We sell pumps, tanks and hose sets to growers and small plants, who connect and disconnect hoses several times a day.
We need a 1-1/2 inch camlock hose coupling, the female half, which stays on the pipe. It carries water, liquid fertiliser and farm chemicals, never fuel, oil, gas or steam.

1. Volume is 50,000 a year. Cost matters a great deal: this is an everyday fitting, not a premium one.
2. It accepts the A-A-59326 adapter: 53.47 mm diameter; groove root 42.93 mm, groove radius 11.2 mm, groove centre 17.53 mm from the nose, groove edges rounded by 3.3 mm.
3. It takes the standard replacement gasket, 41.3 x 55.6 x 6.35 mm.
4. The other end screws onto a G1-1/2 parallel male nipple with a flat end and 18 mm of thread. It must seal there without tape or paste, tightened by hand.
5. Working pressure is 6 bar at 20 °C, at least 4 bar at 40 °C and 1.5 bar at 60 °C. It lives outdoors, from -20 to 60 °C.
6. Everything that carries the pressure's thrust has a strength margin of at least 1.5 at 20 °C.
7. Users connect without tools, in gloves. No single hand movement needs more than 120 N, wet or dry.
8. Once locked it stays locked by itself, with or without pressure.
9. The clear passage is at least 32 mm everywhere, with the nipple tightened.
10. Locked, it is no more than 100 mm across and 120 mm long, including anything that hangs from it.
11. It weighs no more than 250 g, because many hang on plastic tank outlets.
12. There is a place to hook the chain of a dust plug, with a 3 mm hook.

# The design

## What the pressure does to the coupling

The pressure acts on the adapter's full diameter. I design for 6.8 bar (about 100 psi), a little above the 6 bar asked:

- Thrust: 0.68 MPa x π/4 x 53.47² = 1.53 kN, pushing the adapter out.
- The squeezed gasket also pushes it out. I allow 1.3 kN, an estimate for a dry gasket, still to be tested.
- Together that is 2.83 kN, which the adapter's groove passes to cams, pins and ears. The gasket's share closes inside the body; only the pressure's thrust runs on through the thread into the pipe.

The second load is the user's hand, up to 120 N at the end of a lever.

## Holding the adapter by its groove

The groove calls for cams that enter through the socket's wall. What remains open is how many, how they stay shut, and what carries them.

| Choice | Option | Result |
|---|---|---|
| Cams | One, pressing the adapter against the far wall of the bore | Even at 6 bar its pin takes 3.57 kN and loads the edge of its seats to about 97 MPa, against the plastic's 80. The adapter is also pushed sideways. Rejected |
| | **Two, opposite** | The sideways forces cancel and each pin takes half |
| Staying shut | Spring catch on each lever | Two more springs and catches, outdoors in fertiliser. Rejected |
| | **Cam that passes its greatest lift** | The gasket and the pressure push it further shut; no extra pieces |
| Body | Aluminium | At 2.4 times the density, the same shape takes the coupler past 330 g. Fertiliser also attacks it. Rejected |
| | **Polypropylene with 30% glass** | 230 g complete; resists the liquids |

## Where the cam meets the groove

Each pivot lies 32.5 mm from the axis and 21.5 mm below the mouth. The lobe is a 7.5 mm radius set 2.7 mm off the pivot, so it reaches 10.2 mm. It bears on the rounded flank nearest the adapter's nose and drives it inward and down, at 47.8° to the horizontal.

The force on each lobe is 2.83 kN / 2 / sin 47.8° = 1.91 kN.

At greatest lift the nose is 37.85 mm below the mouth. The gasket's seat is at 43.1 mm, so the squeeze is 37.85 + 6.35 - 43.1 = 1.1 mm. The arm stops 11° later, with its heel on the socket wall. After that small drop, the pin's play and the body's give, I expect about 0.7 mm of squeeze to remain.

Opening ends at 120.8°, when the arm's back meets a 3 mm bridge across the top of its slot. The lobe is already clear of the adapter from 95°.

## A lever that a gloved hand can close

At greatest lift the hand works against friction at lobe and pin. With 877 N on the lobe from the gasket and a friction of 0.3, that is 0.3 x 877 x 13.5 / 51 = 70 N at the ring's hole, 51 mm below the pivot. A gasket that grips the nose adds to it, so I estimate 40 to 105 N when wet. A 40 mm lever would turn that 105 N into 134 N, over the limit.

The lever is a 3.5 mm bar with a rib inside, so its section is a T. Its highest bending stress at 120 N is about 75 MPa. The plain bar would reach 120 x 33.5 / 21.4 = 188 MPa at the heel, above the roughly 175 MPa at which sintered 316 yields.

A ring of 34 mm outside and 29.6 mm inside diameter gives a gloved finger a hold for opening.

## Pins in plastic ears

Each pin stands in two ears. Half the load, 954 N, acts 5.3 mm from the middle of the ear's inner cheek: 954 x 5.3 / 27 mm³ = 187 MPa in a 6.5 mm pin. Cold-drawn 304 yields at 500 MPa, a margin of 2.7. Annealed wire, at about 205 MPa, would leave only 1.1. A 5.5 mm pin would itself hold, at 308 MPa, but would load the edge of its seats to about 61 MPa against 80, a margin of only 1.3.

The fit matters as much as the strength. Holes are 6.6 ±0.05 mm and the pin is 6.5 mm, so it sits free even in the tightest. A light press could stretch the plastic by 1%, which leaves no margin at the knit line in the ears, least of all where a knurl bites. Instead a head behind the rear ear and a collar before the front one hold the pin. The collar is pressed on and the pin's end staked over it. The freer pin costs less than 0.1 mm of squeeze.

## Thick places in a moulded body

Solid ears would be almost 12 mm thick, and so would the shoulder between gasket and thread. Both would sink or form voids.

- Each ear is cored from below by a wedge that narrows outward. About 8.5 mm of pin seat remains on the loaded side, with a mean pressure of 954 / (8.5 x 6.5) = 17 MPa.
- Twenty-four blind cells hollow the shoulder from the thread's side. 3 mm stays solid under the gasket, and ribs between the cells back the washer to its rim.

The bore narrows with its draft, from 54.4 mm at the mouth to 53.76 mm at the gasket groove. The adapter is thus guided best near its seal, with 0.3 mm of clearance.

## Two seals, two ways

The gasket springs into a 57 mm groove, whose lip overlaps it by 0.9 mm a side. The windows for the lobes lie above it, on the dry side.

A parallel thread does not seal. The nipple's flat end therefore presses a 4 mm washer against the shoulder. It meets the washer 16 mm into the port and has squeezed it by a fifth at 16.8 mm, within the nipple's 18 mm of thread.

Six ribs on the tail give grip for tightening. The front one carries a lug with a 5 mm hole for the dust plug's chain.

## Pieces and how they are made

| Piece | Count | Material | Process | What it asks of the shape |
|---|---|---|---|---|
| Body | 1 | PP-GF30, black | Injection moulded with four slides and four blades; gasket groove and thread turned in one chucking | 0.5° draft, cored ears and shoulder |
| Cam arm | 2 | Stainless 316 | Metal injection moulded, pivot hole drilled, tumbled | Even sections: T lever, pockets in the head |
| Pivot pin | 2 | Stainless 304, cold-drawn | Cut from wire, cold-headed | Plain shank, flat head, chamfered end |
| Pin collar | 2 | Stainless 316 | Turned from bar | One bore, flat faces |
| Pull ring | 2 | Spring stainless 301 | Bent from wire, tumbled, stress relieved | Constant radius, two close turns |
| Gasket | 1 | EPDM, 60 Shore A | Compression moulded | Mould parts on the rim, off the sealing faces |
| Thread washer | 1 | EPDM, 60 Shore A | Die cut from strip | One thickness |

At 100,000 arms a year, moulding the metal repays its tool and leaves only the pivot hole to cut. Turning the groove and thread lets the body's cores draw straight; an unscrewing core could mould the thread. No piece has to be bought complete, but a stock gasket fits.

## Putting it together

1. Gauge the body's bore, thread and pin holes.
2. Wind a ring through the eye of each arm.
3. Put each arm in its slot and slide its pin in from the rear. With the pin's head on an anvil, press the collar on its front end and stake the end over it.
4. Fold the gasket, push it down the socket and let it spring into its groove.
5. Push the washer up the port onto the shoulder, where it grips.
6. Lock each coupler on a gauge adapter; test samples with water at 1.5 times the rating.

## Check against the brief

| Need | Verdict |
|---|---|
| 1. Volume, cost | Processes suit 50,000 a year; not costed, so quotes for tools and pieces are needed before release |
| 2. Adapter | Fits at nominal sizes; to be tested on a gauge. Clearance opens to 0.93 mm at the mouth, so the adapter is loosely guided there |
| 3. Gasket | Met in size: 55.6 x 6.35 mm in a groove of 57 x 6.5 mm. EPDM swells in farm chemicals based on hydrocarbon solvents; the buyer has to say whether any are used, as both seals would then need another rubber |
| 4. Nipple seal | **Missed** with a thin-walled nipple; to be tested with thicker ones. Part of the washer bridges the open cells, and a thin-walled nipple, with a bore near 42 mm, presses mostly there and hardly on the closed land inside them. The shoulder should be cored from outside instead, so that the washer lies on an unbroken face; the wall's strength there has to be worked out anew |
| 5. Pressure | To be tested. I rate it at 6.8 bar, 4.8 at 40 °C and 1.7 at 70 °C; the plastic creeps, so a long pressure test decides. Life outdoors isn't shown: the body needs a UV-stabilised grade, and impact tests at -20 °C, where polypropylene is brittle |
| 6. Margin 1.5 | Not yet shown at the edge of the pin seats: I estimate 61 x 5.5 / 6.5 = 52 MPa against 80, or 1.5. That leaves nothing to spare, so a burst test has to prove the ears and their knit lines. Pins meet it at 2.7. The lobes' contact with the adapter's edge is still to be tested, and the socket's wall round the windows and the thread to be worked out |
| 7. 120 N | Estimated 40 to 105 N when wet. **Missed** dry: up to about 187 N. An 85 mm lever without a ring, its end turned out for a finger, needs 187 x 51 / 85 = 112 N, but reaches 36 mm past the body |
| 8. Stays locked | Met by geometry with a new gasket, 11° past greatest lift. Without pressure only the gasket's spring-back and friction hold the arms, so an aged gasket is to be tested |
| 9. Passage 32 mm | Met in the body: 36.8 mm. Open at the tightened washer: I estimate 33 to 35 mm where it bulges, and less if it is squeezed by more than a fifth. To be measured at the hardest hand tightening; below 32 mm, the washer needs a wider bore |
| 10. Size | Met with the axis upright: about 87 mm across, 106 mm long with the rings hanging. **Missed** on a level pipe with one arm above the other: the lower ring hangs 33 mm below its hole, which makes about 115 mm across. Doing without the rings cures this, if the longer levers' ends turn out by no more than 6 mm each: 86 + 2 x 6 = 98 mm |
| 11. Mass | Met: 230 g |
| 12. Chain | Met: 5 mm hole |

The pin seats are the price of coring the ears: solid ears would bear better but could not be moulded soundly. The first bodies should be cut open at the ears, some of them after the long pressure test, to look for voids and cracks. The rings' 301 and the pins' 304 resist chlorides less well than 316. The rings are to go, but the pins stay: a corrosion test in fertiliser has to show before release whether they must be cold-drawn 316.

The release waits for the tests, sums, quotes and buyer's answers still open above, most of all for the burst test of the ears and their knit lines. The model below also still lacks two changes, and each holds up its release:

- Shoulder: until its wall is shown to carry the thrust, and a thin-walled nipple seals, tightened by hand.
- Levers: until their bending, their harder push on the socket wall and the bridge, the mass, the dry force and a gloved finger's hold are checked, and the buyer confirms that tank outlets leave room for them.

design.py (build123d, millimetres) builds the pieces and their assembly, and ends with product, the parts list, where each made piece names the folder of its shop programs. Its other words: bodies: what moves as one, the first standing still; joins: how the copies of a body hold; joints: a tree, each at 0 in the pose drawn; holds_by: the pair that keeps a setting, or hand, or load; stops: copies that meet at the end of a range; order: each copy with the way it comes from, and how far; show: about six seconds of the product at work; stands: false if it is held, hung or bolted down; mounted: what a wall, door or bench holds; slack: loose by nature, but captive; along: threaded on before the wire is fixed; yearly: how many are made in a year; spec: the ratings, loads, sizes and flows of such a product; tolerances: datums, sizes and fits that matter, by piece.

FILE: design.py
from math import acos, atan2, cos, degrees, hypot, pi, radians, sin, sqrt, tan

from build123d import *


# Mating adapter, A-A-59326, 1-1/2 inch; it is not supplied. The lobes bear on the rounded flank of its groove.
ADAPTER_D = 53.47
WAIST_D, WAIST_R, WAIST_FROM_NOSE, FLANK_R = 42.93, 11.2, 17.53, 3.3  # its groove, to be proved on a gauge
WAIST_DEPTH = (ADAPTER_D - WAIST_D) / 2
FLANK_FROM_NOSE = WAIST_FROM_NOSE - sqrt(WAIST_DEPTH * (2 * (WAIST_R + FLANK_R) - WAIST_DEPTH))

# Body, a pressure moulding with walls of 3 to 5.5; depths run down from the mouth
MOUTH_D = 54.4  # the bore narrows with its draft to 0.3 over the A-A-59326 adapter
BORE_SCATTER = 0.1  # each way, on the bore and on the depth of the gasket seat
BODY_H = 75
SOCKET_D, SOCKET_H, TAIL_D = 65.5, 48, 55.5
BLOCK_R, BLOCK_W, BLOCK_H, BLOCK_CURVE_R = 43, 35, 44, 14.5
SLOT_W, BRIDGE_T = 11.2, 3
WINDOW_TOP, WINDOW_BOTTOM, WINDOW_R = 7, 34, 3
RECESS_X = 31.5  # the wall is thinned under the bridge, where three walls meet
CORE_Y, CORE_W, CORE_L, CORE_TAPER = 12, 4.5, 8.5, 7  # a wedge cores each ear from its underside
GRIPS = 6
GRIP_W, GRIP_TOP, GRIP_END, GRIP_EDGE_R = 4.8, 49, 71.5, 2.2  # narrower than the wall is thick
LUG_Y, LUG_DEPTH, LUG_D, LUG_T, LUG_HOLE = 33.5, 66.5, 10.5, 4.5, 5
EDGE_R, CORNER_R, MOUTH_R = 0.8, 1, 0.3
DRAFT = 0.5
SLOPE = tan(radians(DRAFT))
PASSAGE_D, PORT_L = 37, 20  # the port ends at a flat shoulder
CELLS, CELL_W, CELL_RIB_T, SEAT_T = 24, 1.3, 1.5, 3  # ribbed cells core the shoulder from the port
THREAD_D, MINOR_D, THREAD_PITCH, THREAD_L = 47.8, 44.85, 2.309, 18  # ISO 228-1 G1-1/2
THREAD_LEAD_IN = 1.5

# Pivot pin: free in the ears and in the arm, held by its head and a collar
PIN_X, PIN_DEPTH = 32.5, 21.5
PIN_D, PIN_HOLE, PIN_CHAMFER = 6.5, 6.6, 0.3
HOLE_SCATTER = 0.05  # each way; the pin stays free in the tightest hole
PIN_HEAD_D, PIN_HEAD_T = 9, 1.5  # a head wider than 9.8 would meet the socket's wall
COLLAR_T, COLLAR_INTERFERENCE, STAKE_L = 1.5, 0.01, 0.5  # the pin's end is staked over the collar

# Cam arm, from its pivot: x outward, z toward the mouth
ARM_L, ARM_W, ARM_T, ARM_EDGE_R = 51, 10.5, 3.5, 0.5
BACK_X, BACK_R = 10.5, 17
PIVOT_HOLE, THROAT_R = 6.7, 5
LOBE_R, LOBE_THROW, PAST_CENTRE = 7.5, 2.7, 11
POCKET_CENTRE, POCKET_END, POCKET_W, POCKET_DEPTH = (1, -6.25), (6.5, -7.25), 2, 3.5
EYE_D, EYE_HOLE, EYE_BLEND_R = 9.5, 6, 2.5
EYE_X = BACK_X - EYE_D / 2
RIB_W, RIB_H, RIB_SINK = 3.5, 3, 0.8
RIB_RISE_Z, RIB_FLARE_Z = -39, -43
HEEL_Z = -17.5
PANEL_Z, PANEL_L, PANEL_W, PANEL_DEPTH, PANEL_DRAFT = -33.5, 29, 6, 1, 10

# Pull ring: a key ring that hangs with both turns in the eye
RING_D, WIRE_D, TURN_GAP, RING_SAG = 34, 2.2, 0.05, 0.4
CROSSOVER_ANGLE, CROSSOVER_FROM_TOP = 30, 40  # the crossover and the wire's ends lie behind the eye
RING_R = (RING_D - WIRE_D) / 2

# Seals
GASKET_D, GASKET_BORE, GASKET_T = 55.6, 41.3, 6.35  # standard 1-1/2 inch cam and groove gasket
GASKET_EDGE_R = 0.5
GROOVE_D, GROOVE_W, GROOVE_R = 57, 6.5, 1.2  # the round corners centre the gasket, with room to bulge
SQUEEZE = 1.1  # less pin play, over-centre drop and the socket's give, 0.7 stays when shut
WASHER_D, WASHER_BORE, WASHER_T = 45.3, 37, 4  # a male end meets it 16 mm into the port

# At greatest lift the pivot, the lobe's centre and the adapter's flank are in line, and the gasket
# is squeezed most. The arm stops PAST_CENTRE degrees later, so gasket and pressure hold it shut.
LOBE_TIP = LOBE_THROW + LOBE_R
THRUST_ANGLE = acos((PIN_X - ADAPTER_D / 2 + FLANK_R) / (LOBE_TIP + FLANK_R))
LOBE_ANGLE = 180 + degrees(THRUST_ANGLE) - PAST_CENTRE
NOSE_DEPTH = PIN_DEPTH + (LOBE_TIP + FLANK_R) * sin(THRUST_ANGLE) + FLANK_FROM_NOSE
SEAT_DEPTH = round(NOSE_DEPTH + GASKET_T - SQUEEZE, 1)
LIP_DEPTH, SHOULDER_DEPTH = SEAT_DEPTH - GROOVE_W, BODY_H - PORT_L

# The lobe is clear of the adapter from 95 degrees; the arm opens until its back meets the bridge.
BRIDGE_EDGE = (PIN_DEPTH - BRIDGE_T, BLOCK_R - PIN_X)
SWING = round(degrees(atan2(*BRIDGE_EDGE) + acos(BACK_X / hypot(*BRIDGE_EDGE))), 1)

EYE_Z = RING_D / 2 + RING_R + RING_SAG
PIN_Z = EYE_Z + ARM_L
MOUTH_Z = PIN_Z + PIN_DEPTH


def openings(top, bottom, radius, floor_x=PASSAGE_D / 2):
    """The room for both arms between two depths, drafted toward the axis."""
    with BuildPart() as room:
        with BuildSketch(Plane.YZ.offset(BLOCK_R + 1)):
            with Locations((0, -(top + bottom) / 2)):
                RectangleRounded(SLOT_W, bottom - top, radius)
        extrude(amount=floor_x - BLOCK_R - 1, taper=DRAFT)
        mirror(about=Plane.YZ)
    return room.part


def ear_cores(length=BLOCK_H):
    """The hollows of the ears, open below. Each narrows outward, so that both cheeks are widest where the pin bears."""
    roof = Plane.XY.offset(-BRIDGE_T)
    with BuildPart() as cores:
        with BuildSketch(roof) as wedge:
            with Locations((PIN_X, CORE_Y)):
                Trapezoid(CORE_W, CORE_L, 90 - CORE_TAPER, rotation=-90)
            fillet(wedge.vertices().group_by(Axis.X)[-1], CORNER_R)
        extrude(amount=-length)
        draft(cores.faces().filter_by(Axis.Z, reverse=True), roof, DRAFT)
        mirror(about=Plane.XZ)
        mirror(about=Plane.YZ)
    return cores.part


def ear_blocks():
    """Both blocks, each slotted under its bridge into two cored ears."""
    slots, cores = openings(BRIDGE_T, SOCKET_H, CORNER_R), ear_cores()
    with BuildPart() as blocks:
        with BuildSketch(Plane.YZ) as side:
            Polygon((0, 0), (0, -BLOCK_H), (BLOCK_R - BLOCK_H * SLOPE, -BLOCK_H), (BLOCK_R, 0), align=None)
            fillet(side.vertices().sort_by_distance((BLOCK_R, -BLOCK_H))[0], BLOCK_CURVE_R)
        revolve(axis=Axis.Z)
        with BuildSketch(Plane.YZ):
            Trapezoid(BLOCK_W, SOCKET_H, 90 - DRAFT, rotation=180, align=(Align.CENTER, Align.MIN))
        extrude(amount=BLOCK_R + 1, both=True, mode=Mode.INTERSECT)
        flanks, top = blocks.faces().sort_by(Axis.Y), blocks.faces().sort_by(Axis.Z)[-1]
        fillet(flanks[0].edges() + flanks[-1].edges() + top.edges(), EDGE_R)
        add([slots, cores], mode=Mode.SUBTRACT)
    return blocks.part


def grip_rib():
    """A round-backed rib with domed ends, facing +x; the half behind the origin lies in the tail's wall."""
    with BuildPart() as rib:
        with BuildSketch(Plane.YZ.offset(-GRIP_W / 2)):
            with Locations((0, -(GRIP_TOP + GRIP_END) / 2)):
                SlotOverall(GRIP_END - GRIP_TOP, GRIP_W, rotation=90)
        extrude(amount=GRIP_W, taper=DRAFT)
        fillet(rib.faces().sort_by(Axis.X)[-1].edges(), GRIP_EDGE_R)
    return rib.part


def shoulder_cells():
    """Blind cells round the washer's seat, on its dry side; the ribs between them back the washer to its rim."""
    depth = SHOULDER_DEPTH - SEAT_DEPTH - SEAT_T
    with BuildPart() as cells:
        with BuildSketch(Plane.YZ):
            with Locations((MINOR_D / 2, -SHOULDER_DEPTH)):
                Trapezoid(CELL_W, depth, 90 - DRAFT, align=(Align.MAX, Align.MIN))
        revolve(axis=Axis.Z)
        with BuildSketch(Plane.XY.offset(-SHOULDER_DEPTH)):
            with PolarLocations(MINOR_D / 2, CELLS, start_angle=180 / CELLS):
                Rectangle(4 * CELL_W, CELL_RIB_T)
        extrude(amount=depth, taper=-DRAFT, mode=Mode.SUBTRACT)
    return cells.part


def make_body(machined=True):
    """Origin at the centre of the mouth; unmachined, it is the body as moulded."""
    blocks, rib, cells = ear_blocks(), grip_rib(), shoulder_cells()
    windows, recesses = openings(WINDOW_TOP, WINDOW_BOTTOM, WINDOW_R), openings(BRIDGE_T, PIN_DEPTH, CORNER_R, RECESS_X)
    with BuildPart() as body:
        # Socket and tail; each follows the draft of its bore, for an even wall
        with BuildSketch(Plane.YZ) as outside:
            Polygon((0, 0), (0, -BODY_H), (TAIL_D / 2, -BODY_H), (TAIL_D / 2 - (BODY_H - SOCKET_H) * SLOPE, -SOCKET_H),
                    (SOCKET_D / 2 - SOCKET_H * SLOPE, -SOCKET_H), (SOCKET_D / 2, 0), align=None)
            end, _, rim = outside.vertices().filter_by(lambda v: v.X > 1).group_by(Axis.Y)
            fillet(end + rim, EDGE_R)
            fillet(outside.vertices().sort_by_distance((TAIL_D / 2, -SOCKET_H))[0], EDGE_R)
        revolve(axis=Axis.Z)

        # Ears, windows for the lobes, and pin holes
        add(blocks)
        add([windows, recesses], mode=Mode.SUBTRACT)
        with Locations(Plane.XZ * Pos(0, -PIN_DEPTH)), GridLocations(2 * PIN_X, 0, 2, 1):
            Hole(PIN_HOLE / 2)

        # Grip ribs, each turned square to the mould's slides
        for place in PolarLocations(TAIL_D / 2, GRIPS, start_angle=-90):
            with Locations(place.position):
                add(rib, rotation=(0, 0, 90 * round(place.orientation.Z / 90)))

        # Lug for the chain of a dust plug
        with BuildSketch(Plane.YZ):
            SlotCenterPoint((LUG_D / 2 - LUG_Y, -LUG_DEPTH), (-LUG_Y, -LUG_DEPTH), LUG_D)
        extrude(amount=LUG_T / 2, both=True)
        with Locations(Plane.YZ * Pos(-LUG_Y, -LUG_DEPTH)):
            Hole(LUG_HOLE / 2)

        # Socket bore; below it gasket seat, passage, washer seat and port
        with BuildSketch(Plane.YZ):
            Polygon((0, 0), (0, -BODY_H), (MINOR_D / 2 + PORT_L * SLOPE, -BODY_H), (MINOR_D / 2, -SHOULDER_DEPTH),
                    (PASSAGE_D / 2, -SHOULDER_DEPTH),
                    (PASSAGE_D / 2 - (SHOULDER_DEPTH - SEAT_DEPTH) * SLOPE, -SEAT_DEPTH),
                    (MOUTH_D / 2 - SEAT_DEPTH * SLOPE, -SEAT_DEPTH), (MOUTH_D / 2, 0), align=None)
        revolve(axis=Axis.Z, mode=Mode.SUBTRACT)
        fillet(body.faces().sort_by(Axis.Z)[-1].inner_wires().edges(), MOUTH_R)
        chamfer(body.faces().sort_by(Axis.Z)[0].inner_wires().edges(), THREAD_LEAD_IN)
        add(cells, mode=Mode.SUBTRACT)

        if machined:
            # Gasket groove and thread
            with BuildSketch(Plane.YZ):
                with Locations((GROOVE_D / 2, -LIP_DEPTH)):
                    RectangleRounded(GROOVE_W, GROOVE_W, GROOVE_R, align=Align.MAX)
            revolve(axis=Axis.Z, mode=Mode.SUBTRACT)
            with Locations((0, 0, THREAD_L / 2 - BODY_H)):
                Cylinder(THREAD_D / 2, THREAD_L, mode=Mode.SUBTRACT)
    return body.part


def arm_rib():
    """The rib under the lever. Its heel stops the closed arm on the socket's wall, below the window."""
    root_x, crest_x = BACK_X - ARM_T / 2, BACK_X - ARM_T - RIB_H
    heel_x = SOCKET_D / 2 - WINDOW_BOTTOM * SLOPE - PIN_X
    toe = Vector(EYE_X - EYE_D / 2 + RIB_SINK, -ARM_L + RIB_SINK)
    with BuildPart() as rib:
        with BuildSketch(Plane.XZ) as outline:
            with BuildLine():
                Polyline((heel_x, HEEL_Z), (heel_x, -LOBE_R), (root_x, -LOBE_R), (root_x, toe.Y), toe)
                crest = Line((crest_x, RIB_FLARE_Z), (crest_x, RIB_RISE_Z))
                TangentArc(crest @ 0, toe, tangent=(0, -1))
                TangentArc(crest @ 1, (heel_x, HEEL_Z), tangent=(0, 1))
            make_face()
            fillet(outline.vertices().sort_by_distance((heel_x, HEEL_Z))[0], THROAT_R)
        extrude(amount=RIB_W / 2, both=True)
        fillet(rib.faces().filter_by(Axis.Y).edges(), ARM_EDGE_R)
    return rib.part


def make_cam_arm(pivot_hole=PIVOT_HOLE):
    """Origin on the pivot, which lies along y."""
    lobe = Vector(LOBE_THROW, 0).rotate(Axis.Z, LOBE_ANGLE)
    back = Vector(BACK_X - BACK_R, lobe.Y - sqrt((BACK_R - LOBE_R) ** 2 - (BACK_X - BACK_R - lobe.X) ** 2))
    crown = back + (lobe - back).normalized() * BACK_R
    inner_x, throat_z = BACK_X - ARM_T, lobe.Y - LOBE_R
    rib = arm_rib()
    with BuildPart() as arm:
        # Lobe, lever and eye
        with BuildSketch(Plane.XZ) as outline:
            with BuildLine():
                RadiusArc(crown, (BACK_X, back.Y), BACK_R)
                lever = Polyline((BACK_X, back.Y), (BACK_X, -ARM_L), (inner_x, -ARM_L),
                                 (inner_x, throat_z), (lobe.X, throat_z))
                TangentArc(lever @ 1, crown, tangent=lever % 1)
            make_face()
            with Locations((EYE_X, -ARM_L)):
                Circle(EYE_D / 2)
            fillet(outline.vertices().sort_by_distance((inner_x, EYE_D / 2 - ARM_L))[0], EYE_BLEND_R)
            fillet(outline.vertices().sort_by_distance((inner_x, throat_z))[0], THROAT_R)
        extrude(amount=ARM_W / 2)
        draft(arm.faces().filter_by(Axis.Y, reverse=True), Plane.XZ, DRAFT)
        fillet(arm.faces().sort_by(Axis.Y)[0].edges(), ARM_EDGE_R)

        # Pocket that keeps the head's walls even
        with BuildSketch(Plane.XZ.offset(ARM_W / 2)):
            SlotCenterPoint(POCKET_CENTRE, POCKET_END, POCKET_W)
        extrude(amount=-POCKET_DEPTH, taper=DRAFT, mode=Mode.SUBTRACT)
        fillet(arm.edges(Select.LAST).group_by(Axis.Y)[-1], ARM_EDGE_R)
        mirror(about=Plane.XZ)

        # Rib, blended into the lever
        add(rib)
        fillet(arm.edges(Select.NEW), ARM_EDGE_R)

        # Recessed panel in the back
        with BuildSketch(Plane.YZ.offset(BACK_X)):
            with Locations((0, PANEL_Z)):
                RectangleRounded(PANEL_W, PANEL_L, 2 * ARM_EDGE_R)
        extrude(amount=-PANEL_DEPTH, taper=PANEL_DRAFT, mode=Mode.SUBTRACT)
        fillet(arm.edges(Select.LAST).group_by(Axis.X)[0], ARM_EDGE_R)

        # Holes for the pin and the ring
        with Locations(Plane.XZ):
            Hole(pivot_hole / 2)
            with Locations((EYE_X, -ARM_L)):
                Hole(EYE_HOLE / 2)
    return arm.part


def ring_path():
    """The wire's centre line about x: a turn, two arcs that cross over at the top, and a second turn."""
    half, side = radians(CROSSOVER_ANGLE / 2), (WIRE_D + TURN_GAP) / 2
    y, z = RING_R * sin(half), RING_R * cos(half)
    top = (0, 0, hypot(RING_R, side))
    with BuildLine() as path:
        for way in (-1, 1):
            turn = ThreePointArc((way * side, -way * y, z), (way * side, 0, -RING_R), (way * side, way * y, z))
            TangentArc(turn @ 1, top, tangent=turn % 1)
    return path.wire()


def make_pull_ring():
    path = ring_path()
    with BuildPart() as ring:
        with BuildSketch(Plane(path @ 0, z_dir=path % 0)):
            Circle(WIRE_D / 2)
        sweep(path=path)
    return ring.part


def make_pivot_pin():
    """Origin midway between the ears' outer faces, head toward +z."""
    with BuildPart() as pin:
        with Locations((0, 0, BLOCK_W / 2)):
            Cylinder(PIN_D / 2, BLOCK_W + COLLAR_T + STAKE_L, align=(Align.CENTER, Align.CENTER, Align.MAX))
            Cylinder(PIN_HEAD_D / 2, PIN_HEAD_T, align=(Align.CENTER, Align.CENTER, Align.MIN))
        rims = pin.edges().filter_by(GeomType.CIRCLE).group_by(Axis.Z)
        chamfer(rims[0] + rims[-1], PIN_CHAMFER)
    return pin.part


def make_pin_collar():
    # Holds the pin's plain end, which is staked over it
    with BuildPart() as collar:
        with BuildSketch():
            Circle(PIN_HEAD_D / 2)
            Circle((PIN_D - COLLAR_INTERFERENCE) / 2, mode=Mode.SUBTRACT)
        extrude(amount=COLLAR_T)
        chamfer(collar.faces().sort_by(Axis.Z)[-1].outer_wire().edges(), PIN_CHAMFER)
    return collar.part


def make_gasket():
    # Seals on the adapter's nose
    with BuildPart() as gasket:
        with BuildSketch():
            Circle(GASKET_D / 2)
            Circle(GASKET_BORE / 2, mode=Mode.SUBTRACT)
        extrude(amount=GASKET_T)
        fillet(gasket.edges().filter_by(GeomType.CIRCLE), GASKET_EDGE_R)
    return gasket.part


def make_thread_washer():
    # Seals between the end of the pipe nipple and the shoulder
    with BuildPart() as washer:
        with BuildSketch():
            Circle(WASHER_D / 2)
            Circle(WASHER_BORE / 2, mode=Mode.SUBTRACT)
        extrude(amount=WASHER_T)
    return washer.part


if __name__ == "__main__":
    arm, pin, collar, ring = make_cam_arm(), make_pivot_pin(), make_pin_collar(), make_pull_ring()
    assembly = Compound(children=[
        Location((0, 0, MOUTH_Z)) * make_body(),  # Body-1
        Location((PIN_X, 0, PIN_Z)) * arm,  # Cam arm-1
        Location((-PIN_X, 0, PIN_Z), (0, 0, 180)) * arm,  # Cam arm-2
        Location((PIN_X, 0, PIN_Z), (-90, 0, 0)) * pin,  # Pivot pin-1
        Location((-PIN_X, 0, PIN_Z), (-90, 0, 0)) * pin,  # Pivot pin-2
        Location((PIN_X, -BLOCK_W / 2, PIN_Z), (90, 0, 0)) * collar,  # Pin collar-1
        Location((-PIN_X, -BLOCK_W / 2, PIN_Z), (90, 0, 0)) * collar,  # Pin collar-2
        Location((PIN_X + EYE_X, 0, RING_D / 2), (-CROSSOVER_FROM_TOP, 0, 0)) * ring,  # Pull ring-1
        Location((-PIN_X - EYE_X, 0, RING_D / 2), (-CROSSOVER_FROM_TOP, 0, 0)) * ring,  # Pull ring-2
        Location((0, 0, MOUTH_Z - SEAT_DEPTH)) * make_gasket(),  # Gasket-1
        Location((0, 0, MOUTH_Z - SHOULDER_DEPTH - WASHER_T)) * make_thread_washer(),  # Thread washer-1
    ])

# Each lobe carries half of the pressure's thrust and of the gasket's spring-back, which is greatest when it is dry.
RATED_BAR, GASKET_NEWTONS, HAND_NEWTONS = 6.8, 1300, 120
SERVICE_CELSIUS = [-30, 70]  # the rating holds to 20 C; allow 70% of it at 40 C and 25% at 70 C
LOBE_NEWTONS = round((RATED_BAR / 10 * pi * ADAPTER_D ** 2 / 4 + GASKET_NEWTONS) / 2 / sin(THRUST_ANGLE))
ON_BORE = [0, MOUTH_D / 2 - PIN_DEPTH * SLOPE, -PIN_DEPTH]
SIDES = [(1, "right", 1), (2, "left", -1)]

product = {
    "name": "Camlock coupler, Type D, 1-1/2 inch",
    "yearly": 50000,
    "pieces": {
        "Body": {"folder": "body", "material": "PP-GF30", "finish": "black plastic"},
        "Cam arm": {"folder": "cam_arm", "material": "stainless steel 316", "finish": "stainless steel"},
        # The pins are of cold-drawn wire that yields at 500 MPa or more
        "Pivot pin": {"folder": "pivot_pin", "material": "stainless steel 304", "finish": "stainless steel"},
        "Pin collar": {"folder": "pin_collar", "material": "stainless steel 316", "finish": "stainless steel"},
        # The rings are stress relieved after coiling
        "Pull ring": {"folder": "pull_ring", "material": "stainless spring steel 301",
                      "finish": "polished stainless steel"},
        # Both seals are of 60 Shore A
        "Gasket": {"folder": "gasket", "material": "rubber EPDM", "finish": "black rubber"},
        "Thread washer": {"folder": "thread_washer", "material": "rubber EPDM", "finish": "black rubber"},
    },
    "bodies": {"frame": ["Body-1", "Pivot pin-1", "Pivot pin-2"], "right arm": ["Cam arm-1"], "left arm": ["Cam arm-2"],
               "right ring": ["Pull ring-1"], "left ring": ["Pull ring-2"]},
    "joins": [["Pin collar-1", "Pivot pin-1", "press"], ["Pin collar-2", "Pivot pin-2", "press"],
              ["Thread washer-1", "Body-1", "press"]],

    "joints": [joint for n, side, way in SIDES for joint in (
        # Empty, the arm swings freely and falls shut; on an adapter the gasket holds it past centre
        {"name": f"{side} arm", "type": "hinge", "on": "frame", "moves": f"{side} arm",
         "at": [way * PIN_X, 0, PIN_Z], "axis": [0, -way, 0], "range": [0, SWING], "holds_by": "hand"},
        # The ring also tilts and slides round in its eye
        {"name": f"{side} ring", "type": "hinge", "on": f"{side} arm", "moves": f"{side} ring",
         "at": [way * (PIN_X + EYE_X), 0, EYE_Z], "axis": [0, -way, 0], "slack": True})],
    "stops": [{"joint": f"{side} arm", "at": end, "between": [f"Cam arm-{n}", "Body-1"]}
              for n, side, way in SIDES for end in (0, SWING)],
    "order": [
        {"put": ["Body-1"]},
        *[step for n, side, way in SIDES for step in (
            # The ring's turns spring apart as it is wound through the eye
            {"group": side, "steps": [{"put": [f"Pull ring-{n}"]},
                                      {"put": [f"Cam arm-{n}"], "along": f"Pull ring-{n}"}]},
            {"put": [f"@{side}"], "from": [way, 0, 0], "travel": 30},
            {"put": [f"Pivot pin-{n}"], "from": [0, 1, 0], "travel": 50},
            # The pin's head rests on an anvil, so that the ears stay free of the press
            {"put": [f"Pin collar-{n}"], "from": [0, -1, 0], "travel": 20})],
        # The gasket is folded on its way in, and springs out into its groove
        {"put": ["Gasket-1"], "from": [0, 0, 1], "travel": 50},
        # The washer is pushed past the thread's crests, and grips in the plain end of the port
        {"put": ["Thread washer-1"], "from": [0, 0, -1], "travel": 65},
        # Last, each coupler is locked on a gauge adapter, and samples are tried with water at 1.5 times the rating
    ],
    "show": [
        {"move": {"right ring": 60, "left ring": 60}, "seconds": 0.8},
        {"move": {"right arm": SWING, "left arm": SWING, "right ring": 20, "left ring": 20}, "seconds": 2},
        {"move": {"right arm": 100, "left arm": 100, "right ring": -100, "left ring": -100}, "seconds": 1.2},
        {"move": {"right arm": 0, "left arm": 0, "right ring": 0, "left ring": 0}, "seconds": 2},
    ],
    # Gauged from the mouth and the socket's bore: bore, gasket seat and pin holes
    "tolerances": {"Body": {"datums": [[0, (SOCKET_D + MOUTH_D) / 4, 0], ON_BORE], "features": [
        {"at": ON_BORE, "size": [-BORE_SCATTER, BORE_SCATTER]},
        {"at": [0, GASKET_BORE / 2, -SEAT_DEPTH], "place": BORE_SCATTER},
        *[{"at": [x, way * cheek, -PIN_DEPTH], "d": PIN_HOLE, "size": [-HOLE_SCATTER, HOLE_SCATTER]}
          for x in (-PIN_X, PIN_X) for way in (-1, 1) for cheek in (SLOT_W / 2 + 1, BLOCK_W / 2 - 1)]]}},
    "stands": False,
    "mounted": ["Body-1"],  # screwed onto a pipe nipple

    "spec": {
        "mates": [["Body-1", "G1-1/2"]],
        "celsius": SERVICE_CELSIUS,
        "loads": [{"in": "Body-1", "bar": RATED_BAR}, *[load for n, side, way in SIDES for load in (
            {"joint": f"{side} arm", "newtons": HAND_NEWTONS},
            {"on": f"Cam arm-{n}", "newtons": LOBE_NEWTONS, "way": [way * cos(THRUST_ANGLE), 0, sin(THRUST_ANGLE)],
             "at": [way * (PIN_X - LOBE_TIP * cos(THRUST_ANGLE)), 0, PIN_Z - LOBE_TIP * sin(THRUST_ANGLE)]})]],
        "flows": [{"of": "water", "bar": RATED_BAR, "in": [0, 0, MOUTH_Z - BODY_H + THREAD_PITCH],
                   "out": [0, 0, MOUTH_Z - NOSE_DEPTH], "bore": 36}],
    },
}
